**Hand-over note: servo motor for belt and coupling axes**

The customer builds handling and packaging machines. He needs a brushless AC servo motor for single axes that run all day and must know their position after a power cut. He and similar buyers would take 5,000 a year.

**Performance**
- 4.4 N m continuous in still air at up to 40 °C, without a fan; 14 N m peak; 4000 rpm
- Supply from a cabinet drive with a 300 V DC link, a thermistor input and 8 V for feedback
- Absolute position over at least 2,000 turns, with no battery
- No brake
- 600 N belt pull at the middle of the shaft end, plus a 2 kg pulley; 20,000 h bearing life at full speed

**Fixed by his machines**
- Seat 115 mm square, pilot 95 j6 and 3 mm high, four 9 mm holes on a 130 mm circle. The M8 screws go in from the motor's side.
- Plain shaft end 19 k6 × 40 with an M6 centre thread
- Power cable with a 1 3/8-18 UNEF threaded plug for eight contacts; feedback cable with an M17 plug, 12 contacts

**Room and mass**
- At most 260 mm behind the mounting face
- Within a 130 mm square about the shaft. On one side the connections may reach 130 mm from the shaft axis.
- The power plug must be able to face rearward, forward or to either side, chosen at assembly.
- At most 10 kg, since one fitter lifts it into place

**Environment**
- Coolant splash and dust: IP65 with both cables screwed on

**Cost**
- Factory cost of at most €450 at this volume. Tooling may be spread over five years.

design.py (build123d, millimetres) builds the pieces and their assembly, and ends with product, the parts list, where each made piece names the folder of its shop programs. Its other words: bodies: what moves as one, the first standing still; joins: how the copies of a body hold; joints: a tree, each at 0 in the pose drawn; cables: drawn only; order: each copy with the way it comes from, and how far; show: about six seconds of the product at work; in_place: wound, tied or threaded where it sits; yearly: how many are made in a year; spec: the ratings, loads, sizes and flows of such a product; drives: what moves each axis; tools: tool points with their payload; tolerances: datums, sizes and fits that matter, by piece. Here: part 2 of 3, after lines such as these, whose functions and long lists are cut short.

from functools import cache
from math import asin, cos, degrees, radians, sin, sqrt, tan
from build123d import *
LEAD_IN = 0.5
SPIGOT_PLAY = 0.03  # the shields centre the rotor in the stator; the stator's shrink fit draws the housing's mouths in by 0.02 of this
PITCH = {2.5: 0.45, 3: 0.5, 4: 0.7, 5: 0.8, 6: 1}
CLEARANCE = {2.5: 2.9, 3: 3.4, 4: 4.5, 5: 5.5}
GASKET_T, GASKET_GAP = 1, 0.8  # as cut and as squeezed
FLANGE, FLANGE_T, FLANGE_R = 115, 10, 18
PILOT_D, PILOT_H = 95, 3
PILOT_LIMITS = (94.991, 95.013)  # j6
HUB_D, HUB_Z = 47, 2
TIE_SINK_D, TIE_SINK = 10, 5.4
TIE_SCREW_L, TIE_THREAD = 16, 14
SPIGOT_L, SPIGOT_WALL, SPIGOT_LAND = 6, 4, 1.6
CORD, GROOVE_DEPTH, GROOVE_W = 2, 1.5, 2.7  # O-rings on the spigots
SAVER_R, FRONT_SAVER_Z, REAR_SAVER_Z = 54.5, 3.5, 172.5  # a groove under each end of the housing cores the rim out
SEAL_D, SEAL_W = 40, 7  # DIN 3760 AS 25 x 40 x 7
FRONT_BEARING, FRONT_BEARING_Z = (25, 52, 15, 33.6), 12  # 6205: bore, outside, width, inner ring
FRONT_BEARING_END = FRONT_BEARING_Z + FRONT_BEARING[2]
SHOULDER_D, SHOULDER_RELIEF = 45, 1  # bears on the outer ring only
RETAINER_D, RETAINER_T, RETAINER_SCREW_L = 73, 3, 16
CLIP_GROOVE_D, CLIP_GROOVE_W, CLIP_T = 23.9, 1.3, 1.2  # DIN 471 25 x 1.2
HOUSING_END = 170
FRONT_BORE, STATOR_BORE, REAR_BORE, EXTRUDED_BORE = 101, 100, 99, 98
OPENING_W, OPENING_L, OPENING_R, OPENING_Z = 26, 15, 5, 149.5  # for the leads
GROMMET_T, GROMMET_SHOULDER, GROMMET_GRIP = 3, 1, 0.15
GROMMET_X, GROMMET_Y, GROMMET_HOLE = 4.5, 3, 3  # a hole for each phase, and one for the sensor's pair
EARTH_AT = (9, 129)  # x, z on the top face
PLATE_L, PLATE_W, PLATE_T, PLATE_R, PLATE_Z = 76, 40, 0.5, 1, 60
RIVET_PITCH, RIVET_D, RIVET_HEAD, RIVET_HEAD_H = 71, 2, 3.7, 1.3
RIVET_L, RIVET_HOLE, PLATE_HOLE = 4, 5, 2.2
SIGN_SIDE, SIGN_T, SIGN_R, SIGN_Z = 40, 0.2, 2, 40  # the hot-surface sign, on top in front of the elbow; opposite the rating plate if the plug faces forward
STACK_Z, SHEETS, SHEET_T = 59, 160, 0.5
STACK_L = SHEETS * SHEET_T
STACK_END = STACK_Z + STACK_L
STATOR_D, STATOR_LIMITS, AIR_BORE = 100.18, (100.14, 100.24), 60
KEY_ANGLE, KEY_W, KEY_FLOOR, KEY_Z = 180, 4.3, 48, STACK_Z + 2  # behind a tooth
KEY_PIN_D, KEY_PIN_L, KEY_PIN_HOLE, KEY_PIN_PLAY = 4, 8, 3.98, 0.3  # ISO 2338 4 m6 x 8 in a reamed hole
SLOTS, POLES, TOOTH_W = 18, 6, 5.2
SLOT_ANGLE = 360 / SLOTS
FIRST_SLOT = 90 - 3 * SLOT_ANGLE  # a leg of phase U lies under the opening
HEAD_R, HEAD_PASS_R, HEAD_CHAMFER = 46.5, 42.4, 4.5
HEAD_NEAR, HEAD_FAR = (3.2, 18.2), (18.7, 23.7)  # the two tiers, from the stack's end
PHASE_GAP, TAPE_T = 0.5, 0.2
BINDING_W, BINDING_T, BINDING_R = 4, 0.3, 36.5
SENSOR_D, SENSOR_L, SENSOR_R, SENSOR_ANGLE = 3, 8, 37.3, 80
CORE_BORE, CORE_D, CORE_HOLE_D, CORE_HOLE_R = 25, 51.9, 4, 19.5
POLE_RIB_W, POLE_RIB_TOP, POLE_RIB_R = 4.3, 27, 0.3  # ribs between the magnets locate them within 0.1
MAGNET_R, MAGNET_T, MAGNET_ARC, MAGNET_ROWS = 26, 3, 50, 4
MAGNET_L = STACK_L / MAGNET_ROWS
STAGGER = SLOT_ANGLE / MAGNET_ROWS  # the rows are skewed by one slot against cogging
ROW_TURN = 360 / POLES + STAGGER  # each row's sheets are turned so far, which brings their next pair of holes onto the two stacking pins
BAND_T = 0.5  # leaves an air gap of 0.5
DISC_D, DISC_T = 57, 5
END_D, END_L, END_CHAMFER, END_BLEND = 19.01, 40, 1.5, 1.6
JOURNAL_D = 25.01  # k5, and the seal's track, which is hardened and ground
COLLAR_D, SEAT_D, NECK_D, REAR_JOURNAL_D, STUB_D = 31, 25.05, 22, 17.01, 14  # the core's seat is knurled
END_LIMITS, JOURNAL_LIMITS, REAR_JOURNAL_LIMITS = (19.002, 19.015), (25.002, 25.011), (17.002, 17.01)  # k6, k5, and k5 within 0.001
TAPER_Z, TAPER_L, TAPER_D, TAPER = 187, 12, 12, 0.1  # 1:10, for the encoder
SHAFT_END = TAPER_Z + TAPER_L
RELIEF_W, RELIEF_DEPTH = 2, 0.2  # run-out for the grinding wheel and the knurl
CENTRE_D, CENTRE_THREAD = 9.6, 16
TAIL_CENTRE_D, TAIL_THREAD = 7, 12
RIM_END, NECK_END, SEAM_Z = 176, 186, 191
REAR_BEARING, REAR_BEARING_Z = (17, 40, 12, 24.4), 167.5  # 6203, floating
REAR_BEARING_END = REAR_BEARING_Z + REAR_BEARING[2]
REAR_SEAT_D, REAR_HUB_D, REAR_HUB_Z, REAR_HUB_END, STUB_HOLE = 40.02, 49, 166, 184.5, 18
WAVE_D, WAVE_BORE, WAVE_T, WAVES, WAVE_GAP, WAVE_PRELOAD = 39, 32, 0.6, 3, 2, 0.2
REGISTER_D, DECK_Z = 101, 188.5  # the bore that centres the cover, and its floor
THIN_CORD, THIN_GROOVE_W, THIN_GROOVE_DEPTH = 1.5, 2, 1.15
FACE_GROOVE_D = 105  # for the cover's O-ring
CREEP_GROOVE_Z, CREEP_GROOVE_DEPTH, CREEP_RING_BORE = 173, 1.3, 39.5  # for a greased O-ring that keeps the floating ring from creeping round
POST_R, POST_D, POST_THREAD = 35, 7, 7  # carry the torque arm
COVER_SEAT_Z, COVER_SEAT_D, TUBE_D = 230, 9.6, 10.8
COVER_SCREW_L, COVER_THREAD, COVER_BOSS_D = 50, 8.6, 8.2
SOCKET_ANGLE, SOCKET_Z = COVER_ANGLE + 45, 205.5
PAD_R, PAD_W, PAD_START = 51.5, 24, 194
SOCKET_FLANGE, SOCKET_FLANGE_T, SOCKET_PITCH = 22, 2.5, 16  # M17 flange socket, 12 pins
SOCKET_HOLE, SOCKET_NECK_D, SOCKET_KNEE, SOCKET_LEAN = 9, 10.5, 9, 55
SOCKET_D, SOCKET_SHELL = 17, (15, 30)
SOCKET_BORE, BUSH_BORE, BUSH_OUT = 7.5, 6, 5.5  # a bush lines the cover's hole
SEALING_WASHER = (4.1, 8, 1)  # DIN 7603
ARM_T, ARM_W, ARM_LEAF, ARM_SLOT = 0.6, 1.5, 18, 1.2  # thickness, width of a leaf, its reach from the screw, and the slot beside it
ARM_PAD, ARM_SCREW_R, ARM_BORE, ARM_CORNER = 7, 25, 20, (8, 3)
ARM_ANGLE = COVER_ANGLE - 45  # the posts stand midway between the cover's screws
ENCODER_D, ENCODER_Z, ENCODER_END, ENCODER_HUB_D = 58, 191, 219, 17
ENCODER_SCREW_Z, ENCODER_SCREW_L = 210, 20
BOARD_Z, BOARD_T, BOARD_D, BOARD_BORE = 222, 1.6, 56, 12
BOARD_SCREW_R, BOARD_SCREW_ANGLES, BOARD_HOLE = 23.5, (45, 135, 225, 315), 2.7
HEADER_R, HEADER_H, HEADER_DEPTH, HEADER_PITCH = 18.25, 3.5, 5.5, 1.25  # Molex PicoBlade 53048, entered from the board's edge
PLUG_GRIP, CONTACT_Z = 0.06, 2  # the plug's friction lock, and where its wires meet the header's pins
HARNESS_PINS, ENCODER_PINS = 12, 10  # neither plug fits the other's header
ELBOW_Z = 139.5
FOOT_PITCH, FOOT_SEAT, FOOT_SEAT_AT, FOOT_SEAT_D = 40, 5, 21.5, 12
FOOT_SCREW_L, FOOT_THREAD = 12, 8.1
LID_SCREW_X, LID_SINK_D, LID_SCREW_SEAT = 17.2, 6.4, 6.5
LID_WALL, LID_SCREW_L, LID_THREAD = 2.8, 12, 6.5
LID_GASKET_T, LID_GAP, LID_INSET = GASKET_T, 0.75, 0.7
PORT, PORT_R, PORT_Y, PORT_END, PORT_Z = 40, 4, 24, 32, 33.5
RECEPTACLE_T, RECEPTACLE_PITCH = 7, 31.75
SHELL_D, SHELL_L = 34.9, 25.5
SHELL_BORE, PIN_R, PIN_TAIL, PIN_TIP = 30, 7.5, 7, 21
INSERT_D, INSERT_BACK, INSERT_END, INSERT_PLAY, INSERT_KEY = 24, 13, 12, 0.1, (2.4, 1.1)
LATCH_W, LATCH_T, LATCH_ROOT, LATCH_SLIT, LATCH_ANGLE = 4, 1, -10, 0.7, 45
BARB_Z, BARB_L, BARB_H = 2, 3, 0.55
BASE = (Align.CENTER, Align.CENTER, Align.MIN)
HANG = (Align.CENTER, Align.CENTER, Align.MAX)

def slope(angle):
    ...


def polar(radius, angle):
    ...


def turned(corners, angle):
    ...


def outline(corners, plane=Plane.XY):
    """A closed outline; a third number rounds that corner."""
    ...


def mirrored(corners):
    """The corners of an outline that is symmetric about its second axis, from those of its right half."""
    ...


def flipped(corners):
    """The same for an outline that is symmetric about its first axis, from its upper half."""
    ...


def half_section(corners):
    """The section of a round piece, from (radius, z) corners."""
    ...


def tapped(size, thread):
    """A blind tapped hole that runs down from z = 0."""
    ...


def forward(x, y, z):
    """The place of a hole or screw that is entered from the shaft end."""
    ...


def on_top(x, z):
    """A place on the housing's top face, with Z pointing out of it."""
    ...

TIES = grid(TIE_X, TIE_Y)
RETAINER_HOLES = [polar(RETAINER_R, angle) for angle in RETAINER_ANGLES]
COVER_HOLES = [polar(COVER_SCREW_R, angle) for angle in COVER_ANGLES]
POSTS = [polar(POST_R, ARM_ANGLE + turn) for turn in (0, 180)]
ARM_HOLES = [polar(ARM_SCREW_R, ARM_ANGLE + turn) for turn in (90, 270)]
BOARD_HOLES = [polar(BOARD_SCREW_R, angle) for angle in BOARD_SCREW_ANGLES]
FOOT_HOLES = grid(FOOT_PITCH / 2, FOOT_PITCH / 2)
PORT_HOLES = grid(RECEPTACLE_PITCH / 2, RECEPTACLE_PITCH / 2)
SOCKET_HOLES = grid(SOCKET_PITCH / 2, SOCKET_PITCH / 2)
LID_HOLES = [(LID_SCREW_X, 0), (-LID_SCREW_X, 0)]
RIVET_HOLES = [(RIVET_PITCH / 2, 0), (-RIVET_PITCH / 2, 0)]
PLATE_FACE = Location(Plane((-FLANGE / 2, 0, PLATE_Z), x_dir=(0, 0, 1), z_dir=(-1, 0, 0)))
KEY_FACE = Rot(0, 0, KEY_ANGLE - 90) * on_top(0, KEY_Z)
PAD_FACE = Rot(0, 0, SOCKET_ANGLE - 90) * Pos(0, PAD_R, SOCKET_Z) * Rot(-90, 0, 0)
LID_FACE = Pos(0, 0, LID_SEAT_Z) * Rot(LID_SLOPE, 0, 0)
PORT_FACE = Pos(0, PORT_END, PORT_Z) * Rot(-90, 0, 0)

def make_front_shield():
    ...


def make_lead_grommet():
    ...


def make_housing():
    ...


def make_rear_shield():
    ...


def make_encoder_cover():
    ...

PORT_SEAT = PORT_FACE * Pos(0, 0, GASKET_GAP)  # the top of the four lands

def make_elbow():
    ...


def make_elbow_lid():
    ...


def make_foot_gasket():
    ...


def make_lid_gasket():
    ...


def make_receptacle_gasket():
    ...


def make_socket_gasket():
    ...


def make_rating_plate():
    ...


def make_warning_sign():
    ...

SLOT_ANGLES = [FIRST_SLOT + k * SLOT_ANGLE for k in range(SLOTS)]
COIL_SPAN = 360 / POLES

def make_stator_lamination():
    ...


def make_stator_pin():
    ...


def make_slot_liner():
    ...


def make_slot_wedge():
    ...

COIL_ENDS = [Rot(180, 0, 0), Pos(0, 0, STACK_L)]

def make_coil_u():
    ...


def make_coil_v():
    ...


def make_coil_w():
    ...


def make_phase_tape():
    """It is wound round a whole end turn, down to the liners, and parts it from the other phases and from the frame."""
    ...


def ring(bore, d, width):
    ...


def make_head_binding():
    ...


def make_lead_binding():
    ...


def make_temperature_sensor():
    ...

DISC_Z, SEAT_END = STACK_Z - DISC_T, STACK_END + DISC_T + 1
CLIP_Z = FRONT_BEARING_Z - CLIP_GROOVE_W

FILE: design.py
FRONT_OUTLINE = [(END_D / 2 - END_CHAMFER, -END_L), (END_D / 2, END_CHAMFER - END_L), (END_D / 2, 0, END_BLEND), (JOURNAL_D / 2 - LEAD_IN, 0), (JOURNAL_D / 2, 3 * LEAD_IN),
                 (JOURNAL_D / 2, FRONT_BEARING_END), (COLLAR_D / 2 - LEAD_IN, FRONT_BEARING_END), (COLLAR_D / 2, FRONT_BEARING_END + LEAD_IN)]
REAR_OUTLINE = [((TAPER_D - TAPER * TAPER_L) / 2, SHAFT_END), (TAPER_D / 2, TAPER_Z), (TAPER_D / 2, TAPER_Z - 3), (STUB_D / 2, TAPER_Z - 4), (STUB_D / 2, REAR_BEARING_END + 1),
                (REAR_JOURNAL_D / 2 - LEAD_IN, REAR_BEARING_END + 1), (REAR_JOURNAL_D / 2, REAR_BEARING_END), (REAR_JOURNAL_D / 2, REAR_BEARING_Z),
                (NECK_D / 2 - LEAD_IN, REAR_BEARING_Z), (NECK_D / 2, REAR_BEARING_Z - LEAD_IN), (NECK_D / 2, SEAT_END + 4), (SEAT_D / 2, SEAT_END), (SEAT_D / 2, DISC_Z),
                (COLLAR_D / 2 - LEAD_IN, DISC_Z), (COLLAR_D / 2, DISC_Z - LEAD_IN)]
SHAFT_GROOVES = [(CLIP_GROOVE_D, CLIP_Z, CLIP_GROOVE_W), (JOURNAL_D - 2 * RELIEF_DEPTH, FRONT_BEARING_END - RELIEF_W, RELIEF_W),
                 (SEAT_D - 2 * RELIEF_DEPTH, DISC_Z, RELIEF_W), (REAR_JOURNAL_D - 2 * RELIEF_DEPTH, REAR_BEARING_Z, RELIEF_W)]  # diameter, z, width


def make_shaft():
    with BuildPart() as shaft:
        revolve(half_section([(0, -END_L), *FRONT_OUTLINE, *REAR_OUTLINE[::-1], (0, SHAFT_END)]), Axis.Z)
        for d, z, width in SHAFT_GROOVES:
            with Locations((0, 0, z)):
                add(ring(d, 2 * COLLAR_D, width), mode=Mode.SUBTRACT)
        for place, size, thread, mouth in ((forward(0, 0, -END_L), 6, CENTRE_THREAD, CENTRE_D), (Pos(0, 0, SHAFT_END), 5, TAIL_THREAD, TAIL_CENTRE_D)):
            with Locations(place):
                add(tapped(size, thread), mode=Mode.SUBTRACT)
                Cone(0, mouth / 2, mouth / 2 / slope(30), align=HANG, mode=Mode.SUBTRACT)
    return shaft.part


CORE_HOLES = [polar(CORE_HOLE_R, side - ROW_TURN * row) for row in range(MAGNET_ROWS) for side in (0, 180)]
POLE_RIB = flipped([(POLE_RIB_TOP, POLE_RIB_W / 2, POLE_RIB_R), (sqrt(CORE_D ** 2 - POLE_RIB_W ** 2) / 2, POLE_RIB_W / 2)])


def make_rotor_lamination():
    with BuildPart() as lamination:
        with BuildSketch():
            Circle(CORE_D / 2)
            with PolarLocations(0, POLES, COIL_SPAN / 2):
                add(outline(POLE_RIB))
            Circle(CORE_BORE / 2, mode=Mode.SUBTRACT)
            with Locations(CORE_HOLES):
                Circle(CORE_HOLE_D / 2, mode=Mode.SUBTRACT)
        extrude(amount=SHEET_T)
    return lamination.part


def make_balance_disc():
    with BuildPart() as disc:
        add(ring(CORE_BORE, DISC_D, DISC_T))
        chamfer(disc.edges().filter_by(GeomType.CIRCLE), LEAD_IN)
    return disc.part


def make_magnet():
    with BuildPart() as magnet:
        with BuildSketch(Plane.XZ.rotated((0, 0, -MAGNET_ARC / 2))):
            with Locations((MAGNET_R + MAGNET_T / 2, MAGNET_L / 2)):
                Rectangle(MAGNET_T, MAGNET_L - 0.2)
        revolve(axis=Axis.Z, revolution_arc=MAGNET_ARC)
    return magnet.part


def make_rotor_band():
    return ring(2 * (MAGNET_R + MAGNET_T), 2 * (MAGNET_R + MAGNET_T + BAND_T), STACK_L)


# ---------------------------------------------------------------- bearings and seals

def inner_ring(bore, d, width, split_d):
    return ring(bore, split_d, width)


def outer_ring(bore, d, width, split_d):
    with BuildPart() as outer:
        add(ring(split_d + 0.6, d, width))
        chamfer(outer.edges().filter_by(GeomType.CIRCLE).group_by(SortBy.RADIUS)[-1], 0.3)
    return outer.part


def make_front_inner_ring():
    return inner_ring(*FRONT_BEARING)


def make_front_outer_ring():
    return outer_ring(*FRONT_BEARING)


def make_rear_inner_ring():
    return inner_ring(*REAR_BEARING)


def make_rear_outer_ring():
    return outer_ring(*REAR_BEARING)


def make_bearing_retainer():
    with BuildPart() as retainer:
        add(ring(SHOULDER_D, RETAINER_D, RETAINER_T))
        with Locations(RETAINER_HOLES):
            Hole(CLEARANCE[4] / 2)
    return retainer.part


def make_circlip():
    with BuildPart() as clip:
        with BuildSketch():
            with Locations((0, -0.7)):
                Circle(CLIP_GROOVE_D / 2 + 2.3)
            with Locations(polar(14.2, 78), polar(14.2, 102)):
                Circle(2.2)
                Circle(1, mode=Mode.SUBTRACT)
            Circle(CLIP_GROOVE_D / 2, mode=Mode.SUBTRACT)
            Rectangle(2, JOURNAL_D, align=(Align.CENTER, Align.MIN), mode=Mode.SUBTRACT)
        extrude(amount=CLIP_T)
    return clip.part


def make_wave_spring():
    swing = (WAVE_GAP + WAVE_PRELOAD - WAVE_T) / 2
    rims = [Edge.make_spline([Vector(*polar(d / 2, a), swing * (1 + cos(radians(WAVES * a)))) for a in range(0, 360, 15)], periodic=True) for d in (WAVE_BORE, WAVE_D)]
    with BuildPart() as spring:
        add(Solid.extrude(Face.make_surface_from_curves(*rims), (0, 0, WAVE_T)))
    return spring.part


def make_shaft_seal():
    """Its open side, with the lip and the garter spring, faces the driven machine."""
    shaft, seat = FRONT_BEARING[0] / 2, SEAL_D / 2 + 0.05
    with BuildPart() as seal:
        revolve(half_section([(seat - 1.4, 0), (seat - 0.3, 0), (seat, 0.5), (seat, SEAL_W - 0.5), (seat - 0.5, SEAL_W), (shaft + 0.5, SEAL_W), (shaft + 1.2, 4.5), (shaft - 0.1, 2),
                              (shaft + 0.8, 0.6), (shaft + 2.6, 0.6), (shaft + 2.6, SEAL_W - 1.6, 0.8), (seat - 1.4, SEAL_W - 1.6, 0.8)]), Axis.Z)
        with Locations((0, 0, 2.2)):
            Torus(shaft + 2.9, 0.9)
    return seal.part


def o_ring(bore, cord):
    with BuildPart() as seal:
        Torus((bore + cord) / 2, cord / 2)
    return seal.part


def make_front_o_ring():
    return o_ring(FRONT_BORE - 2 * GROOVE_DEPTH, CORD)


def make_rear_o_ring():
    return o_ring(REAR_BORE - 2 * GROOVE_DEPTH, CORD)


def make_cover_o_ring():
    return o_ring(FACE_GROOVE_D, THIN_CORD)


def make_bearing_o_ring():
    return o_ring(CREEP_RING_BORE, THIN_CORD)


# ---------------------------------------------------------------- feedback

def arm_slot(reach):
    """The slot that parts a pad and its two leaves from the plate; the pad's screw stands reach from the axis."""
    leaf, pad, end = reach - ARM_W / 2, ARM_PAD / 2, 0.45 * ARM_SLOT
    return flipped([(reach - pad, pad, 1), (leaf, pad, end), (leaf, ARM_LEAF, end), (leaf - ARM_SLOT, ARM_LEAF, end), (leaf - ARM_SLOT, pad + ARM_SLOT, end),
                    (reach - pad - ARM_SLOT, pad + ARM_SLOT, 2)])


ARM_SEATS = [(POST_R, 0), (ARM_SCREW_R, 90), (POST_R, 180), (ARM_SCREW_R, 270)]
ARM_SLOTS = [turned(arm_slot(reach), angle) for reach, angle in ARM_SEATS]
ARM_EDGE = mirrored(flipped([(POST_R + ARM_PAD / 2, ARM_PAD / 2, 2), (POST_R + ARM_W / 2, ARM_PAD / 2, 0.6), (POST_R + ARM_W / 2, ARM_SCREW_R + ARM_W / 2 - ARM_CORNER[1], 3),
                             (POST_R + ARM_W / 2 - ARM_CORNER[0], ARM_SCREW_R + ARM_W / 2, 3), (ARM_PAD / 2, ARM_SCREW_R + ARM_W / 2, 0.6), (ARM_PAD / 2, ARM_SCREW_R + ARM_PAD / 2, 2)]))


def make_torque_arm():
    """A stiff middle plate hangs on the two posts by four straight leaves, and carries the encoder by four more, square to these. Torque loads every leaf along its length
    (12,000 N m/rad, so that the case rings near 2 kHz); the shaft's run-out and growth only bend them, which spares the encoder's bearings."""
    with BuildPart() as arm:
        with BuildSketch():
            add(outline(ARM_EDGE))
            add([outline(slot) for slot in ARM_SLOTS], mode=Mode.SUBTRACT)
            Circle(ARM_BORE / 2, mode=Mode.SUBTRACT)
            with Locations([polar(*seat) for seat in ARM_SEATS]):
                Circle(CLEARANCE[3] / 2, mode=Mode.SUBTRACT)
        extrude(amount=ARM_T)
    return arm.part


def make_encoder_case():
    with BuildPart() as case:
        with Locations((0, 0, ENCODER_Z)):
            add(ring(ENCODER_HUB_D + 0.2, ENCODER_D, ENCODER_END - ENCODER_Z))
        chamfer(case.edges().filter_by(GeomType.CIRCLE).group_by(SortBy.RADIUS)[-1], 0.4)
        with Locations((0, 0, DECK_Z + ARM_T)), Locations(ARM_HOLES):
            Cylinder(3.5, ENCODER_Z - DECK_Z - ARM_T, align=BASE)
            Hole(3 / 2, 8)
        with Locations((0, 0, BOARD_Z)), Locations(BOARD_HOLES):
            Cylinder(2.75, BOARD_Z - ENCODER_END, align=HANG)
            Hole(2.5 / 2, 7)
    return case.part


def make_encoder_hub():
    hub, small = ENCODER_HUB_D / 2, (TAPER_D - TAPER * (TAPER_L + 1)) / 2
    with BuildPart() as rotor:
        revolve(half_section([(TAPER_D / 2, TAPER_Z), (hub, TAPER_Z), (hub, ENCODER_END), (5, ENCODER_END), (5, ENCODER_SCREW_Z), (CLEARANCE[5] / 2, ENCODER_SCREW_Z),
                              (CLEARANCE[5] / 2, SHAFT_END + 1), (small, SHAFT_END + 1)]), Axis.Z)
    return rotor.part


def make_data_board():
    with BuildPart() as board:
        add(ring(BOARD_BORE, BOARD_D, BOARD_T))
        with Locations(BOARD_HOLES):
            Hole(BOARD_HOLE / 2)
    return board.part


def header_length(pins):
    return (pins - 1) * HEADER_PITCH + 3


def header(pins):
    with BuildPart() as housing:
        Box(header_length(pins), HEADER_H, HEADER_DEPTH, align=BASE)
        with Locations((0, 0, 1)):
            Box(header_length(pins) - 1.2, HEADER_H - 1, HEADER_DEPTH, align=BASE, mode=Mode.SUBTRACT)
        with Locations((0, HEADER_H / 2, 1)):
            Box(3, 1.2, HEADER_DEPTH, align=BASE, mode=Mode.SUBTRACT)
    return housing.part


def plug(pins):
    with BuildPart() as housing:
        Box(header_length(pins) - 1.2 + PLUG_GRIP, HEADER_H - 1, HEADER_DEPTH, align=BASE)
        with Locations((0, HEADER_H / 2 - 0.5)):
            Box(2.8, 1, HEADER_DEPTH, align=BASE)  # key
    return housing.part


def make_board_header():
    return header(HARNESS_PINS)


def make_harness_plug():
    return plug(HARNESS_PINS)


def make_encoder_header():
    return header(ENCODER_PINS)


def make_encoder_plug():
    return plug(ENCODER_PINS)


SOCKET_SHELL_AT = Pos(0, 0, SOCKET_KNEE) * Rot(0, SOCKET_LEAN, 0)


def make_socket_body():
    with BuildPart() as body:
        with BuildSketch():
            RectangleRounded(SOCKET_FLANGE, SOCKET_FLANGE, 2.5)
            with Locations(SOCKET_HOLES):
                Circle(CLEARANCE[2.5] / 2, mode=Mode.SUBTRACT)
        extrude(amount=SOCKET_FLANGE_T)
        Cylinder(SOCKET_NECK_D / 2, SOCKET_KNEE, align=BASE)
        with Locations(SOCKET_SHELL_AT):
            Sphere(SOCKET_NECK_D / 2 + 0.1)
            Cylinder(SOCKET_NECK_D / 2 - 0.1, SOCKET_SHELL[0], align=BASE)
        Cylinder(SOCKET_BORE / 2, SOCKET_KNEE, align=BASE, mode=Mode.SUBTRACT)
    return body.part


def make_socket_bush():
    return ring(BUSH_BORE, SOCKET_BORE, BUSH_OUT + SOCKET_KNEE)


def make_socket_shell():
    start, end = SOCKET_SHELL
    with BuildPart() as shell:
        revolve(half_section([(0, start), (SOCKET_NECK_D / 2, start), (SOCKET_NECK_D / 2, start + 1), (SOCKET_D / 2, start + 4), (SOCKET_D / 2, end - 0.5), (SOCKET_D / 2 - 0.5, end),
                              (SOCKET_D / 2 - 1.5, end), (SOCKET_D / 2 - 1.5, end - 7), (0, end - 7)]), Axis.Z)
        with Locations((0, 0, end - 7)):
            for radius, count in ((4.8, 9), (1.8, 3)):
                with PolarLocations(radius, count):
                    Cylinder(0.5, 5, align=BASE)
    return shell.part


# ---------------------------------------------------------------- power receptacle

POWER_PINS = [polar(PIN_R, angle) for angle in (180, 90, 0, 270)]  # U, V, W, earth
SIGNAL_PINS = [polar(PIN_R, angle) for angle in (45, 135, 225, 315)]  # two for the sensor, two for a brake that this version lacks


def make_receptacle_flange():
    with BuildPart() as flange:
        with BuildSketch():
            RectangleRounded(PORT, PORT, PORT_R)
            Circle(SHELL_BORE / 2 + 1, mode=Mode.SUBTRACT)
            with Locations(PORT_HOLES):
                Circle(CLEARANCE[3] / 2, mode=Mode.SUBTRACT)
        extrude(amount=RECEPTACLE_T)
        fillet(flange.faces().sort_by(Axis.Z)[-1].outer_wire().edges(), 0.8)
    return flange.part


def make_receptacle_shell():
    bore, crest, seat, groove = SHELL_BORE / 2, SHELL_D / 2, (INSERT_D + INSERT_PLAY) / 2, INSERT_D / 2 + BARB_H + 0.2
    with BuildPart() as shell:
        revolve(half_section([(seat + LEAD_IN, 0), (bore + 1, 0), (bore + 1, RECEPTACLE_T), (crest - 0.8, RECEPTACLE_T), (crest - 0.8, RECEPTACLE_T + 2), (crest, RECEPTACLE_T + 2.8),
                              (crest, SHELL_L - 0.8), (crest - 0.8, SHELL_L), (bore, SHELL_L), (bore, INSERT_END + 1), (seat - 1, INSERT_END + 1), (seat - 1, INSERT_END), (seat, INSERT_END),
                              (seat, BARB_Z + BARB_L + LEAD_IN), (groove, BARB_Z + BARB_L), (groove, BARB_Z - INSERT_PLAY), (seat, BARB_Z - INSERT_PLAY), (seat, LEAD_IN)]), Axis.Z)
        with Locations((0, -bore, INSERT_END + 1)):
            Box(2.4, 2.6, SHELL_L - INSERT_END - 3, align=BASE)  # key for the cable's plug
        with Locations((0, -INSERT_D / 2, 1)):
            Box(INSERT_KEY[0], 2 * INSERT_KEY[1], INSERT_END - 1, align=BASE)  # key for the insert
    return shell.part


def make_power_insert():
    r, tip = INSERT_D / 2, BARB_Z + BARB_L
    with BuildPart() as insert:
        with Locations((0, 0, -INSERT_BACK)):
            Cylinder(r, INSERT_BACK + INSERT_END, align=BASE)
        chamfer(insert.edges().filter_by(GeomType.CIRCLE), LEAD_IN)
        with Locations((0, -r, 0)):
            Box(INSERT_KEY[0] + 2 * INSERT_PLAY, 2 * (INSERT_KEY[1] + INSERT_PLAY), INSERT_END, align=BASE, mode=Mode.SUBTRACT)
        # two latches, each slit free on three sides and underneath
        with BuildPart(mode=Mode.PRIVATE) as slit:
            Box(2 * (LATCH_T + LATCH_SLIT), LATCH_W + 2 * LATCH_SLIT, tip + LATCH_SLIT - LATCH_ROOT, align=BASE)
            Box(2 * LATCH_T, LATCH_W, tip - LATCH_ROOT, align=BASE, mode=Mode.SUBTRACT)
        with Locations((0, 0, LATCH_ROOT)), PolarLocations(r, 2, LATCH_ANGLE):
            add(slit.part, mode=Mode.SUBTRACT)
        arc = degrees((LATCH_W - 0.5) / r)
        barb = revolve(half_section([(r - 0.3, BARB_Z), (r + BARB_H, BARB_Z), (r + BARB_H, BARB_Z + 0.5), (r - 0.3, tip)]), Axis.Z, arc, mode=Mode.PRIVATE)
        with PolarLocations(0, 2, LATCH_ANGLE - arc / 2):
            add(barb)
        for pins, d in ((POWER_PINS, 3.6), (SIGNAL_PINS, 2.6)):
            with Locations(pins):
                Hole(d / 2)
    return insert.part


def contact(barrel, pin):
    with BuildPart() as part:
        revolve(half_section([(0, -PIN_TAIL), (barrel / 2, -PIN_TAIL), (barrel / 2, INSERT_END), (pin / 2, INSERT_END), (pin / 2, PIN_TIP - 0.6), (pin / 2 - 0.5, PIN_TIP), (0, PIN_TIP)]), Axis.Z)
    return part.part


def make_power_pin():
    return contact(3.6, 2.4)


def make_signal_pin():
    return contact(2.6, 1.6)


LUG_T, LUG_REACH, LUG_BARREL_Z = 0.8, 12, 2.1
WASHER_T = 0.5  # one toothed washer bites through the paint, the other locks the screw


def make_earth_lug():
    with BuildPart() as lug:
        with BuildSketch():
            Circle(4)
            Rectangle(LUG_REACH, 3.6, align=(Align.MIN, Align.CENTER))
            Circle(2.15, mode=Mode.SUBTRACT)
        extrude(amount=LUG_T)
        with Locations((LUG_REACH - 2.5, 0, LUG_BARREL_Z)):
            Cylinder(2, 5, rotation=(0, 90, 0))
    return lug.part


# ---------------------------------------------------------------- screws

CAP_HEADS = {3: (5.5, 2.5), 4: (7, 3), 5: (8.5, 4)}  # ISO 4762: head, key
PAN_HEADS = {2.5: (5, 2.1), 3: (5.6, 2.4)}  # ISO 7045: head, height


def shank(size, length):
    return [(0, -length), (0.38 * size, -length), (size / 2, 0.12 * size - length), (size / 2, 0)]


def cap_screw(size, length):
    head, key = CAP_HEADS[size]
    with BuildPart() as screw:
        revolve(half_section([*shank(size, length), (head / 2, 0), (head / 2, 0.9 * size), (head / 2 - 0.08 * size, size), (0, size)]), Axis.Z)
        with BuildSketch(Plane.XY.offset(size)):
            RegularPolygon(key / 2, 6, major_radius=False)
        extrude(amount=-0.55 * size, mode=Mode.SUBTRACT)
    return screw.part


def pan_screw(size, length):
    head, height = PAN_HEADS[size]
    with BuildPart() as screw:
        revolve(half_section([*shank(size, length), (head / 2, 0), (head / 2, 0.45 * height), (0.29 * head, height), (0, height)]), Axis.Z)
        with BuildSketch(Plane.XY.offset(height)):
            Rectangle(size, size / 4)
            Rectangle(size / 4, size)
        extrude(amount=-0.6 * height, mode=Mode.SUBTRACT)
    return screw.part


def make_shield_screw():
    return cap_screw(5, TIE_SCREW_L)


def make_retainer_screw():
    with BuildPart() as screw:  # ISO 7380 M4
        revolve(half_section([*shank(4, RETAINER_SCREW_L), (3.8, 0), (3.8, 0.35), (3.4, 0.9), (1.6, 2.2), (0, 2.2)]), Axis.Z)
        with BuildSketch(Plane.XY.offset(2.2)):
            RegularPolygon(2.5 / 2, 6, major_radius=False)
        extrude(amount=-1.3, mode=Mode.SUBTRACT)
    return screw.part


def make_foot_screw():
    return cap_screw(4, FOOT_SCREW_L)


def make_earth_screw():
    return cap_screw(4, 8)


def make_cover_screw():
    return cap_screw(4, COVER_SCREW_L)


def make_encoder_screw():
    return cap_screw(5, ENCODER_SCREW_L)


def make_arm_screw():
    return cap_screw(3, 6)


def make_elbow_screw():
    return pan_screw(3, LID_SCREW_L)


def make_socket_screw():
    return pan_screw(2.5, 6)


def make_board_screw():
    return pan_screw(2.5, 6)


def make_toothed_washer():
    with BuildPart() as washer:
        add(ring(4.3, 8, WASHER_T))
        with PolarLocations(4, 10):
            Box(2, 0.9, 2, mode=Mode.SUBTRACT)
    return washer.part


def make_sealing_washer():
    return ring(*SEALING_WASHER)


def make_plate_rivet():
    with BuildPart() as rivet:
        revolve(half_section([*shank(RIVET_D, RIVET_L), (RIVET_HEAD / 2, 0), (RIVET_HEAD / 2, RIVET_HEAD_H, RIVET_HEAD_H - 0.1), (0, RIVET_HEAD_H)]), Axis.Z)
    return rivet.part


# ---------------------------------------------------------------- assembly

MOTOR = Location(Plane((0, 0, FLANGE / 2), x_dir=(-1, 0, 0), z_dir=(0, 1, 0)))
ELBOW = Pos(0, ELBOW_Z, FLANGE)
LID = ELBOW * LID_FACE
RECEPTACLE = ELBOW * PORT_SEAT
SOCKET = MOTOR * PAD_FACE * Pos(0, 0, GASKET_GAP)
EARTH = MOTOR * on_top(*EARTH_AT) * Rot(0, 0, 180)
SENSOR = MOTOR * Rot(0, 0, SENSOR_ANGLE) * Pos(SENSOR_R, 0, STACK_END + HEAD_FAR[1] + TAPE_T + SENSOR_D)
HARNESS_HEADER, ENCODER_HEADER = (MOTOR * Rot(0, 0, angle) * Pos(0, -HEADER_R, BOARD_Z + BOARD_T + HEADER_H / 2) * Rot(90, 0, 0) for angle in (0, 180))
SQUEEZE = Pos(0, 0, (GASKET_GAP - GASKET_T) / 2)
COIL_ANGLES = {phase: [FIRST_SLOT + COIL_SPAN / 2 + 2 * SLOT_ANGLE * n + 2 * COIL_SPAN * k for k in range(3)] for n, phase in enumerate("UVW")}
MAGNET_PLACES = [(row, 360 / POLES * pole + STAGGER * row) for row in range(MAGNET_ROWS) for pole in range(POLES)]


def at(z, angle=0):
    return MOTOR * Pos(0, 0, z) * Rot(0, 0, angle)


if __name__ == "__main__":
    stator_lamination, rotor_lamination, liner, wedge = make_stator_lamination(), make_rotor_lamination(), make_slot_liner(), make_slot_wedge()
    coil_u, coil_v, coil_w, tape, magnet, disc = make_coil_u(), make_coil_v(), make_coil_w(), make_phase_tape(), make_magnet(), make_balance_disc()
    shield_screw, retainer_screw, foot_screw, cover_screw, arm_screw = make_shield_screw(), make_retainer_screw(), make_foot_screw(), make_cover_screw(), make_arm_screw()
    elbow_screw, socket_screw, board_screw, washer, rivet = make_elbow_screw(), make_socket_screw(), make_board_screw(), make_sealing_washer(), make_plate_rivet()
    power_pin, signal_pin, toothed_washer = make_power_pin(), make_signal_pin(), make_toothed_washer()
    assembly = Compound(children=[
        MOTOR * make_housing(),  # Housing-1
        MOTOR * make_front_shield(),  # Front shield-1
        MOTOR * make_rear_shield(),  # Rear shield-1
        MOTOR * make_encoder_cover(),  # Encoder cover-1
        *[MOTOR * forward(x, y, TIE_SINK) * shield_screw for x, y in TIES],  # Shield screw
        *[at(RIM_END) * Pos(x, y) * shield_screw for x, y in TIES],  # Shield screw
        at(FLANGE_T + SPIGOT_LAND + GROOVE_W / 2) * make_front_o_ring(),  # Front O-ring-1
        at(HOUSING_END - SPIGOT_LAND - GROOVE_W / 2) * make_rear_o_ring(),  # Rear O-ring-1
        at(SEAM_Z - THIN_GROOVE_DEPTH / 2) * make_cover_o_ring(),  # Cover O-ring-1
        at(CREEP_GROOVE_Z + THIN_GROOVE_W / 2) * make_bearing_o_ring(),  # Bearing O-ring-1
        *[at(COVER_SEAT_Z) * Pos(x, y) * washer for x, y in COVER_HOLES],  # Sealing washer
        *[at(COVER_SEAT_Z + SEALING_WASHER[2]) * Pos(x, y) * cover_screw for x, y in COVER_HOLES],  # Cover screw
        MOTOR * PLATE_FACE * make_rating_plate(),  # Rating plate-1
        *[MOTOR * PLATE_FACE * Pos(x, y, PLATE_T) * rivet for x, y in RIVET_HOLES],  # Plate rivet
        MOTOR * on_top(0, SIGN_Z) * make_warning_sign(),  # Warning sign-1
        *[at(STACK_Z + k * SHEET_T) * stator_lamination for k in range(SHEETS)],  # Stator lamination
        MOTOR * KEY_FACE * Pos(0, 0, KEY_FLOOR + KEY_PIN_PLAY - FLANGE / 2) * make_stator_pin(),  # Stator pin-1
        MOTOR * on_top(0, OPENING_Z) * Pos(0, 0, -GROMMET_T) * make_lead_grommet(),  # Lead grommet-1
        *[at(STACK_Z, angle) * liner for angle in SLOT_ANGLES],  # Slot liner
        *[at(STACK_Z, angle) * wedge for angle in SLOT_ANGLES],  # Slot wedge

        *[at(STACK_Z, angle) * coil_u for angle in COIL_ANGLES["U"]],  # Coil U
        *[at(STACK_Z, angle) * coil_v for angle in COIL_ANGLES["V"]],  # Coil V
        *[at(STACK_Z, angle) * coil_w for angle in COIL_ANGLES["W"]],  # Coil W
        *[at(STACK_Z, angle) * end * tape for phase in "UVW" for angle in COIL_ANGLES[phase] for end in COIL_ENDS],  # Phase tape
        at(STACK_Z) * COIL_ENDS[0] * make_head_binding(),  # Head binding-1
        at(STACK_Z) * COIL_ENDS[1] * make_lead_binding(),  # Lead binding-1
        SENSOR * make_temperature_sensor(),  # Temperature sensor-1
        MOTOR * make_shaft(),  # Shaft-1
        *[at(STACK_Z + k * SHEET_T, ROW_TURN * (k * MAGNET_ROWS // SHEETS)) * rotor_lamination for k in range(SHEETS)],  # Rotor lamination
        *[at(z) * disc for z in (DISC_Z, STACK_END)],  # Balance disc
        *[at(STACK_Z + row * MAGNET_L, angle) * magnet for row, angle in MAGNET_PLACES],  # Magnet
        at(STACK_Z) * make_rotor_band(),  # Rotor band-1
        at(FRONT_BEARING_Z) * make_front_inner_ring(),  # Front inner ring-1
        at(FRONT_BEARING_Z) * make_front_outer_ring(),  # Front outer ring-1
        at(REAR_BEARING_Z) * make_rear_inner_ring(),  # Rear inner ring-1
        at(REAR_BEARING_Z) * make_rear_outer_ring(),  # Rear outer ring-1
        at(FRONT_BEARING_END) * make_bearing_retainer(),  # Bearing retainer-1
        *[at(FRONT_BEARING_END + RETAINER_T) * Pos(x, y) * retainer_screw for x, y in RETAINER_HOLES],  # Retainer screw
        at(FRONT_BEARING_Z - CLIP_T) * make_circlip(),  # Circlip-1
        at(REAR_BEARING_END - WAVE_PRELOAD / 2) * make_wave_spring(),  # Wave spring-1
        at(HUB_Z) * make_shaft_seal(),  # Shaft seal-1
        MOTOR * make_encoder_case(),  # Encoder case-1
        MOTOR * make_encoder_hub(),  # Encoder hub-1
        at(ENCODER_SCREW_Z) * make_encoder_screw(),  # Encoder screw-1
        at(DECK_Z, ARM_ANGLE) * make_torque_arm(),  # Torque arm-1
        *[MOTOR * forward(x, y, DECK_Z) * arm_screw for x, y in ARM_HOLES],  # Arm screw
        *[at(DECK_Z + ARM_T) * Pos(x, y) * arm_screw for x, y in POSTS],  # Arm screw
        at(BOARD_Z) * make_data_board(),  # Data board-1
        *[at(BOARD_Z + BOARD_T) * Pos(x, y) * board_screw for x, y in BOARD_HOLES],  # Board screw
        HARNESS_HEADER * make_board_header(),  # Board header-1
        HARNESS_HEADER * Pos(0, 0, 1) * make_harness_plug(),  # Harness plug-1
        ENCODER_HEADER * make_encoder_header(),  # Encoder header-1
        ENCODER_HEADER * Pos(0, 0, 1) * make_encoder_plug(),  # Encoder plug-1
        MOTOR * PAD_FACE * SQUEEZE * make_socket_gasket(),  # Socket gasket-1
        SOCKET * make_socket_body(),  # Socket body-1
        SOCKET * Pos(0, 0, -BUSH_OUT) * make_socket_bush(),  # Socket bush-1
        SOCKET * SOCKET_SHELL_AT * make_socket_shell(),  # Socket shell-1
        *[SOCKET * Pos(x, y, SOCKET_FLANGE_T) * socket_screw for x, y in SOCKET_HOLES],  # Socket screw
        *[EARTH * Pos(0, 0, z) * toothed_washer for z in (0, WASHER_T + LUG_T)],  # Toothed washer
        EARTH * Pos(0, 0, WASHER_T) * make_earth_lug(),  # Earth lug-1
        EARTH * Pos(0, 0, LUG_T + 2 * WASHER_T) * make_earth_screw(),  # Earth screw-1
        ELBOW * SQUEEZE * make_foot_gasket(),  # Foot gasket-1
        ELBOW * make_elbow(),  # Elbow-1
        *[ELBOW * Pos(x, y, FOOT_SEAT) * foot_screw for x, y in FOOT_HOLES],  # Foot screw
        LID * Pos(0, 0, (LID_GAP - LID_GASKET_T) / 2) * make_lid_gasket(),  # Lid gasket-1
        LID * make_elbow_lid(),  # Elbow lid-1
        *[LID * Pos(x, y, LID_SCREW_SEAT) * elbow_screw for x, y in LID_HOLES],  # Elbow screw
        ELBOW * PORT_FACE * SQUEEZE * make_receptacle_gasket(),  # Receptacle gasket-1
        RECEPTACLE * make_receptacle_flange(),  # Receptacle flange-1
        RECEPTACLE * make_receptacle_shell(),  # Receptacle shell-1
        RECEPTACLE * make_power_insert(),  # Power insert-1
        *[RECEPTACLE * Pos(x, y) * power_pin for x, y in POWER_PINS],  # Power pin
        *[RECEPTACLE * Pos(x, y) * signal_pin for x, y in SIGNAL_PINS],  # Signal pin
        *[RECEPTACLE * Pos(x, y, RECEPTACLE_T) * elbow_screw for x, y in PORT_HOLES],  # Elbow screw
    ])


def point(place, x=0, y=0, z=0):
    return [round(v, 2) for v in (place * Pos(x, y, z)).position]


def way(place, x=0, y=0, z=1):
    return [round(v, 4) for v in (place * Pos(x, y, z)).position - place.position]


def copies(piece, count, first=1):
    return [f"{piece}-{k}" for k in range(first, first + count)]


def made(folder, material, finish, **more):
    return {"folder": folder, "material": material, "finish": finish, **more}


def bought(name, material, finish, grams, **more):
    return {"bought": name, "material": material, "finish": finish, "grams": grams, **more}


def one_by_one(names, source, travel):
    return [{"put": [name], "from": source, "travel": travel} for name in names]


def female(size, start, end):
    return {"male": False, "d": size, "pitch": PITCH[size], "from": start, "to": end}


def concentric(face, *rounds, others=()):
    """Fits that are cut in one set-up, each (diameter, z, band); the joint face and the first of them are the datums."""
    features = [{"at": [d / 2, 0, z], "size": band, "position": 0.025} for d, z, band in rounds]
    return {"datums": [[(SAVER_R + FLANGE / 2) / 2, 0, face], features[0]["at"]], "features": [*features, *others]}


def within(d, z, limits, **more):
    """A round face that is held between its least and its largest size."""
    return {"at": [d / 2, 0, z], "size": [round(limit - d, 3) for limit in limits], **more}


def lead(d, finish, *route):
    return {"d": d, "finish": finish, "through": [["frame", place, heading] for place, heading in route]}


def in_elbow(x, y, z, *heading):
    return point(ELBOW, x, y, z), list(heading)


def round_axis(radius, angle, z, outward, onward, rearward=0):
    """A point of a lead about the motor's axis, and its heading: so much outward, so much round, and so much rearward."""
    return point(at(z, angle), radius), way(at(z, angle), outward, onward, rearward)


def to_contact(pin):
    return [(point(RECEPTACLE, *pin, -z), way(RECEPTACLE)) for z in (INSERT_BACK + 2, PIN_TAIL)]


def through_grommet(x, y):
    return [in_elbow(x * GROMMET_X, OPENING_Z - ELBOW_Z + y * GROMMET_Y, z, 0, 0, 1) for z in (-GROMMET_T, 1)]


REAR, FRONT, UP = [0, 1, 0], [0, -1, 0], [0, 0, 1]

# The ways of the leads, laced to the winding head, with slack round the encoder. A service loop in the elbow lets the insert be drawn out through the lid
LEAD_D, SIGNAL_D, HARNESS_D, ENCODER_LEAD_D = 2.2, 1, 3.2, 2.5
LEAD_R, HEAD_END = (HEAD_R + BINDING_T + REAR_BORE / 2) / 2, STACK_END + HEAD_FAR[1]
PHASE_ROUTES = [
    [round_axis(HEAD_R, 84.5, OPENING_Z - GROMMET_Y, 1, 0), *through_grommet(-1, -1), in_elbow(-7, -1, 11, -0.3, -1, 0.6), in_elbow(-7.5, -8, 23, 0, 0, 1), in_elbow(-7.5, 2, 33.5, 0, 1, 0)],
    [round_axis(HEAD_R, 132, OPENING_Z - GROMMET_Y, 0.6, -1), round_axis(LEAD_R, 121, OPENING_Z - GROMMET_Y, 0, -1), round_axis(LEAD_R, 102.5, OPENING_Z - GROMMET_Y, 0, -1),
     *through_grommet(1, -1), in_elbow(2, -1, 9.5, -0.3, -1, 0.2), in_elbow(0, -8.5, 18, 0, 0, 1), in_elbow(0, 0, 26, 0, 1, 0)],
    [round_axis(HEAD_R, 133, STACK_END + HEAD_FAR[0] + 0.3, 0.6, -1, -0.2), round_axis(LEAD_R, 121, OPENING_Z + GROMMET_Y + 3, 0, -1, -0.3), round_axis(LEAD_R, 102.5, OPENING_Z + GROMMET_Y, 0, -1),
     *through_grommet(1, 1), in_elbow(6.5, 3, 13, 0.2, -1, 0.3), in_elbow(7.5, -7, 24, 0, 0, 1), in_elbow(7.5, 3, 33.5, 0, 1, 0)]]
EARTH_ROUTE = [in_elbow(10, -11.5, 10, 0, -0.1, 1), in_elbow(5, -12.5, 28, -0.4, 0.1, 1), in_elbow(0, 0, 41, 0, 1, 0)]
SENSOR_ROUTES = [
    [round_axis(42, 92.5, HEAD_END + 1.8, 1, 0, -0.3), round_axis(LEAD_R, 89.5, HEAD_END - 5.5, 0, -0.4, -1), *through_grommet(-0.87, 1),
     in_elbow(-2.5, 6, 14, 0.1, -1, 0.8), in_elbow(2.5, -3.5, 21.5, 0.4, 0, 1), in_elbow(5.3, 4, 28.2, 0, 1, 0)],
    [round_axis(42, 91, HEAD_END + 1.8, 1, 0, -0.3), round_axis(LEAD_R, 88, HEAD_END - 5.5, 0, -0.4, -1), *through_grommet(-1.13, 1),
     in_elbow(-4.5, 6, 14, 0, -1, 0.8), in_elbow(-4, -3.5, 21.5, 0, 0, 1), in_elbow(-5.3, 4, 28.2, 0, 1, 0)]]
ENCODER_ROUTE = [round_axis(ENCODER_D / 2, 96, 207, 1, 0), (point(at(215, 94), 37), REAR)]
HARNESS_ROUTE = [round_axis(37.3, 294, 224, 0, 1, -0.1), round_axis(34, 335, 219, 0, 1, -0.3), round_axis(34, 15, 210, 0, 1, -0.3), round_axis(34, 52, SOCKET_Z, 0, 1),
                 round_axis(PAD_R - BUSH_OUT, SOCKET_ANGLE, SOCKET_Z, 1, 0)]
# The sleeved links from coil to coil and the star point lie on the end of the rear head, under its binding
LINK_D, LINK_R = 2, {"U": 33.5, "V": 36, "W": 38.5}


def link(radius, start, end):
    """From one coil's far tier, between two loops of the binding, to another's."""
    rise, steps = SLOT_ANGLE / 2, round((end - start) / SLOT_ANGLE) - 1
    run = [round_axis(radius, start + rise + k * (end - start - 2 * rise) / steps, HEAD_END + TAPE_T + SENSOR_D / 2, 0, 1) for k in range(steps + 1)]
    return [round_axis(radius, start, HEAD_END, 0, 1, 0.4), *run, round_axis(radius, end, HEAD_END, 0, 1, -0.4)]


LINK_ROUTES = [link(LINK_R[phase], a - SLOT_ANGLE / 2, b - COIL_SPAN / 2) for phase in "UVW" for a, b in zip(COIL_ANGLES[phase], COIL_ANGLES[phase][1:])]
STAR_ROUTES = [link(LINK_R["U"], COIL_ANGLES[a][2] - SLOT_ANGLE / 2, COIL_ANGLES[b][2] - SLOT_ANGLE / 2) for a, b in ("UV", "VW")]

PAINT, BLACK_STEEL = "#4a4751 paint", "blackened steel"
WIRE = "enamelled copper winding wire 3 x 0.9 mm, class F, 16 turns"
LACING = "glass lacing tape 4 x 0.3"
ENCODER = "optical multiturn absolute encoder 58 mm, sine and cosine, 4096 turns, 5 V 0.6 W"
POWER_SOCKET = "power receptacle, shell size 22, with a keyed latching insert for 8 crimp contacts, 600 V 41 A"
FEEDBACK_SOCKET = "angled flange socket M17, 12 pins, 60 V 3 A"
STATOR_SHEETS, ROTOR_SHEETS = copies("Stator lamination", SHEETS), copies("Rotor lamination", SHEETS)
COILS, TAPES = [name for phase in "UVW" for name in copies(f"Coil {phase}", 3)], copies("Phase tape", SLOTS)
COIL_SLOTS = [(f"Coil {phase}-{k + 1}", (2 * n + 6 * k + side) % SLOTS + 1) for n, phase in enumerate("UVW") for k in range(3) for side in (0, 3)]
MAGNETS = copies("Magnet", len(MAGNET_PLACES))
INSERT_PARTS = ["Power insert-1", *copies("Power pin", 4), *copies("Signal pin", 4)]

product = {
    "name": "AC servo motor, 115 flange, 4.4 N m, 4000 rpm",
    "yearly": 5000,
    "pieces": {
        "Housing": made("housing", "aluminium 6063-T6", PAINT),
        "Front shield": made("front_shield", "aluminium A380", "aluminium"),  # its rim is painted with the motor
        "Rear shield": made("rear_shield", "aluminium A380", PAINT),
        "Encoder cover": made("encoder_cover", "aluminium A380", PAINT),
        "Elbow": made("elbow", "aluminium A380", PAINT),
        "Elbow lid": made("elbow_lid", "aluminium A380", PAINT),
        "Shaft": made("shaft", "steel C45", "steel"),
        "Stator lamination": made("stator_lamination", "electrical steel M400-50A", "steel"),  # fully processed strip with a C5 insulating coat
        "Rotor lamination": made("rotor_lamination", "electrical steel M400-50A", "steel"),
        "Slot liner": made("slot_liner", "PET", "white plastic"),
        "Slot wedge": made("slot_wedge", "PET", "white plastic"),
        "Balance disc": made("balance_disc", "brass C360", "brass"),
        "Bearing retainer": made("bearing_retainer", "structural steel S355", "zinc steel"),
        "Torque arm": made("torque_arm", "stainless spring steel 301", "stainless steel"),
        "Data board": made("data_board", "FR4", "green"),  # its electronic parts are 125 C grades
        "Rating plate": made("rating_plate", "aluminium 5052-H32", "aluminium"),
        "Lead grommet": made("lead_grommet", "silicone", "#b5482f rubber"),
        "Foot gasket": made("foot_gasket", "rubber FKM", "black rubber"),
        "Lid gasket": made("lid_gasket", "rubber FKM", "black rubber"),
        "Receptacle gasket": made("receptacle_gasket", "rubber FKM", "black rubber"),
        "Socket gasket": made("socket_gasket", "rubber NBR", "black rubber"),
        "Coil U": bought(WIRE, "copper", "copper", 96),  # only the wire is bought: the maker winds the coils
        "Coil V": bought(WIRE, "copper", "copper", 96),
        "Coil W": bought(WIRE, "copper", "copper", 96),
        "Phase tape": bought("adhesive aramid insulating tape 10 x 0.1, class H, half-lapped", "fabric", "#e6d9a8 fabric", 0.7),
        "Head binding": bought(LACING, "fabric", "white fabric", 3),
        "Lead binding": bought(LACING, "fabric", "white fabric", 3),
        "Rotor band": bought("glass banding tape with epoxy resin", "fabric", "#c9b77a plastic", 13),
        "Magnet": bought("SmCo arc magnet R29 x R26 x 20, 50 degrees", "samarium cobalt", "nickel", 12),
        "Temperature sensor": bought("PTC thermistor 150 C, DIN 44081", "ceramic", "white plastic", 0.2),
        "Front inner ring": {"bought": "BEARING 6205"},  # both bearings are sealed and greased for life
        "Front outer ring": {"bought": "BEARING 6205"},
        "Rear inner ring": {"bought": "BEARING 6203"},
        "Rear outer ring": {"bought": "BEARING 6203"},
        "Stator pin": {"bought": f"ISO2338 {KEY_PIN_D}x{KEY_PIN_L}"},
        "Circlip": bought("circlip DIN 471 25 x 1.2", "spring steel", BLACK_STEEL, 2, flexible=True),
        "Wave spring": bought("wave spring washer 39 x 32 x 0.6, three waves, 3.1 high, 150 N at 2.0", "spring steel", "steel", 1.8, flexible=True),
        "Shaft seal": bought("radial shaft seal DIN 3760 AS 25 x 40 x 7 FKM", "rubber FKM", "#6b3f38 rubber", 8),
        "Front O-ring": {"bought": "ORING 98x2", "material": "rubber FKM"},
        "Rear O-ring": {"bought": "ORING 96x2", "material": "rubber FKM"},
        "Cover O-ring": {"bought": "ORING 105x1.5", "material": "rubber FKM"},
        "Bearing O-ring": {"bought": "ORING 39.5x1.5", "material": "rubber FKM"},
        "Encoder case": bought(ENCODER, "aluminium", "aluminium", 150, threads=[
            *[female(3, [x, y, DECK_Z + ARM_T], [x, y, DECK_Z + ARM_T + 8]) for x, y in ARM_HOLES],
            *[female(2.5, [x, y, BOARD_Z], [x, y, BOARD_Z - 7]) for x, y in BOARD_HOLES]]),
        "Encoder hub": bought(ENCODER, "stainless steel", "stainless steel", 35),
        "Encoder header": bought("keyed board header, 10 pins at 1.25 mm, 1 A", "PA6", "white plastic", 0.4),
        "Encoder plug": bought("keyed crimp plug, 10 pins at 1.25 mm, 1 A", "PA6", "white plastic", 0.3),
        "Board header": bought("keyed board header, 12 pins at 1.25 mm, 1 A", "PA6", "white plastic", 0.4),
        "Harness plug": bought("keyed crimp plug, 12 pins at 1.25 mm, 1 A", "PA6", "white plastic", 0.4),
        "Socket body": bought(FEEDBACK_SOCKET, "zinc", PAINT, 20),
        "Socket bush": bought(FEEDBACK_SOCKET, "PA6", "black plastic", 0.3),
        "Socket shell": bought(FEEDBACK_SOCKET, "brass", "nickel", 12),
        "Receptacle flange": bought(POWER_SOCKET, "aluminium", PAINT, 13),
        "Receptacle shell": bought(POWER_SOCKET, "brass", "nickel", 70),
        "Power insert": bought(POWER_SOCKET, "PBT-GF30 V0", "grey plastic", 15),
        "Power pin": bought(POWER_SOCKET, "brass", "brass", 2),
        "Signal pin": bought(POWER_SOCKET, "brass", "brass", 1),
        "Earth lug": bought("ring terminal DIN 46234 4-2.5", "copper", "tin", 1),
        "Toothed washer": bought("toothed washer DIN 6797 A 4.3", "spring steel", "zinc steel", 0.1),
        "Sealing washer": bought("sealing ring DIN 7603 A 4 x 8", "copper", "copper", 0.3),
        "Plate rivet": bought("grooved drive rivet ISO 8746 2 x 4", "steel", "nickel", 0.2),
        "Warning sign": bought("hot-surface sign ISO 7010 W017, 40 mm, self-adhesive polyester for 150 C", "PET", "#f7b500 plastic", 0.2),
        "Shield screw": {"bought": f"ISO4762 M5x{TIE_SCREW_L}", "finish": BLACK_STEEL},
        "Retainer screw": {"bought": f"ISO7380 M4x{RETAINER_SCREW_L}", "finish": BLACK_STEEL},
        "Foot screw": {"bought": f"ISO4762 M4x{FOOT_SCREW_L}", "finish": BLACK_STEEL},
        "Cover screw": {"bought": f"ISO4762 M4x{COVER_SCREW_L}", "finish": BLACK_STEEL},
        "Earth screw": {"bought": "ISO4762 M4x8"},
        "Encoder screw": {"bought": f"ISO4762 M5x{ENCODER_SCREW_L}"},
        "Arm screw": {"bought": "ISO4762 M3x6"},
        "Elbow screw": {"bought": f"ISO7045 M3x{LID_SCREW_L}", "finish": BLACK_STEEL},
        "Socket screw": {"bought": "ISO7045 M2.5x6", "finish": BLACK_STEEL},
        "Board screw": {"bought": "ISO7045 M2.5x6"},
    },
    "bodies": {
        "frame": ["Housing-1"],
        "rotor": ["Shaft-1", *ROTOR_SHEETS, *copies("Balance disc", 2), *MAGNETS, "Rotor band-1", "Front inner ring-1", "Rear inner ring-1", "Circlip-1", "Encoder hub-1", "Encoder screw-1"],
    },
    "joins": [  # the other screws take threadlocker too, except those of the earth lug, elbow, lid and receptacle
        *[[a, b, "weld"] for a, b in zip(STATOR_SHEETS, STATOR_SHEETS[1:])],  # laser seams in the six notches
        *[[sheet, "Housing-1", "press"] for sheet in STATOR_SHEETS],  # shrunk in
        ["Stator pin-1", "Housing-1", "press"],  # with sealant
        ["Lead grommet-1", "Housing-1", "press"],
        *[[name, f"Slot {part}-{slot}", "glue"] for name, slot in COIL_SLOTS for part in ("liner", "wedge")],  # impregnating resin
        *[[f"Slot liner-{slot}", STATOR_SHEETS[SHEETS // 2], "glue"] for slot in range(1, SLOTS + 1)],  # the resin bonds each to every sheet
        *[[tape, COILS[k // 2], "glue"] for k, tape in enumerate(TAPES)],
        *[[("Head binding-1", "Lead binding-1")[k % 2], tape, "glue"] for k, tape in enumerate(TAPES)],  # laced round the head, and then set in the resin with it
        ["Temperature sensor-1", TAPES[2 * COILS.index("Coil V-1") + 1], "glue"],
        *[[a, b, "glue"] for a, b in zip(ROTOR_SHEETS, ROTOR_SHEETS[1:])],  # bonded on two stacking pins into one core
        *[[part, "Shaft-1", "press"] for part in (*ROTOR_SHEETS, *copies("Balance disc", 2), "Front inner ring-1", "Rear inner ring-1")],
        *[[name, ROTOR_SHEETS[SHEETS * (2 * row + 1) // (2 * MAGNET_ROWS)], "glue"] for name, (row, angle) in zip(MAGNETS, MAGNET_PLACES)],  # each to all 40 sheets under it
        *[["Rotor band-1", name, "glue"] for name in MAGNETS],
        ["Circlip-1", "Shaft-1", "snap"],
        *[[f"Retainer screw-{k}", "Front shield-1", "glue"] for k in (1, 2, 3)],  # thread sealant closes the three through holes
        ["Encoder screw-1", "Shaft-1", "glue"],  # threadlocker; the taper carries the torque
        ["Bearing O-ring-1", "Rear outer ring-1", "press"],  # squeezed 13 % and greased, it keeps the ring from turning and lets it slide
        ["Shaft seal-1", "Front shield-1", "press"],
        *[[f"Plate rivet-{k}", "Housing-1", "press"] for k in (1, 2)],
        ["Warning sign-1", "Housing-1", "glue"],
        *[[name, "Data board-1", "solder"] for name in ("Board header-1", "Encoder header-1")],
        ["Harness plug-1", "Board header-1", "press"],  # both plugs hold by a friction lock and pull out by hand
        ["Encoder plug-1", "Encoder header-1", "press"],
        ["Power insert-1", "Receptacle shell-1", "snap"],
    ],
    "tolerances": {
        "Housing": concentric(FLANGE_T, (FRONT_BORE, FLANGE_T + SPIGOT_L, "H6"), (STATOR_BORE, STACK_Z + STACK_L / 2, "H6"), (REAR_BORE, HOUSING_END - SPIGOT_L, "H6")),
        "Front shield": concentric(FLANGE_T, (FRONT_BORE - SPIGOT_PLAY, FLANGE_T + SPIGOT_L - 2 * LEAD_IN, "h6"), (FRONT_BEARING[1], FRONT_BEARING_Z + FRONT_BEARING[2] / 2, "H6"),
                                   others=[within(PILOT_D, -PILOT_H / 2, PILOT_LIMITS, position=0.04)]),
        "Rear shield": concentric(HOUSING_END, (REAR_BORE - SPIGOT_PLAY, HOUSING_END - SPIGOT_L + 2 * LEAD_IN, "h6"), (REAR_SEAT_D, (REAR_BEARING_Z + CREEP_GROOVE_Z) / 2, "H6")),
        "Shaft": {"features": [within(END_D, -END_L / 2, END_LIMITS), within(JOURNAL_D, FRONT_BEARING_Z + FRONT_BEARING[2] / 2, JOURNAL_LIMITS),
                               within(REAR_JOURNAL_D, REAR_BEARING_Z + REAR_BEARING[2] / 2, REAR_JOURNAL_LIMITS)]},
        "Stator lamination": {"features": [within(STATOR_D, SHEET_T / 2, STATOR_LIMITS)]},
    },
    "joints": [{"name": "shaft", "type": "hinge", "on": "frame", "moves": "rotor", "at": point(MOTOR), "axis": FRONT}],
    "drives": [{"joint": "shaft", "by": ["Coil U-1", "Magnet-1"], "rated": 4.4, "peak": 14, "speed": 24000, "brake": False}],
    "tools": [{"on": "Shaft-1", "at": point(MOTOR, z=-END_L / 2), "payload_kg": 2}],  # a pulley or coupling
    "order": [
        {"group": "stator", "steps": [
            {"put": STATOR_SHEETS[:1]},
            *one_by_one(STATOR_SHEETS[1:], REAR, 2),
            {"put": copies("Slot liner", SLOTS), "from": REAR, "travel": 90},
            {"put": copies("Slot wedge", SLOTS), "from": REAR, "travel": 90},  # the inserting machine draws wedges and coils in together
            *[{"put": copies(f"Coil {phase}", 3), "in_place": "wound"} for phase in "UVW"],
            *[{"put": TAPES[k:k + 6], "in_place": "wound"} for k in range(0, SLOTS, 6)],
            {"put": ["Temperature sensor-1"], "from": REAR, "travel": 10},
            {"put": ["Head binding-1", "Lead binding-1"], "in_place": "wound"}]},
        {"group": "core", "steps": [{"put": ROTOR_SHEETS[:1]}, *one_by_one(ROTOR_SHEETS[1:], REAR, 2)]},
        {"group": "rotor", "steps": [
            {"put": ["Shaft-1"]},
            *one_by_one(["Balance disc-1", "@core", "Balance disc-2"], REAR, 155),
            *[{"put": [name], "from": way(at(0, angle), 1, 0, 0), "travel": 15} for name, (row, angle) in zip(MAGNETS, MAGNET_PLACES)],
            {"put": ["Rotor band-1"], "in_place": "wound"},
            {"put": ["Rear inner ring-1", "Rear outer ring-1"], "from": REAR, "travel": 40}]},
        {"group": "drive end", "steps": [
            {"put": ["Front shield-1"]},
            {"put": ["Front inner ring-1", "Front outer ring-1"], "from": REAR, "travel": 20},
            {"put": ["Bearing retainer-1"], "from": REAR, "travel": 10},
            {"put": copies("Retainer screw", 3), "from": REAR, "travel": 20},
            {"put": ["Front O-ring-1"], "from": REAR, "travel": 25},
            {"put": ["@rotor"], "from": REAR, "travel": 80},
            {"put": ["Circlip-1"], "from": FRONT, "travel": 60}]},
        {"group": "rear end", "steps": [
            {"put": ["Rear shield-1"]},
            {"put": ["Wave spring-1"], "from": FRONT, "travel": 25},
            {"put": ["Bearing O-ring-1"], "from": FRONT, "travel": 15},
            {"put": ["Rear O-ring-1"], "from": FRONT, "travel": 10}]},
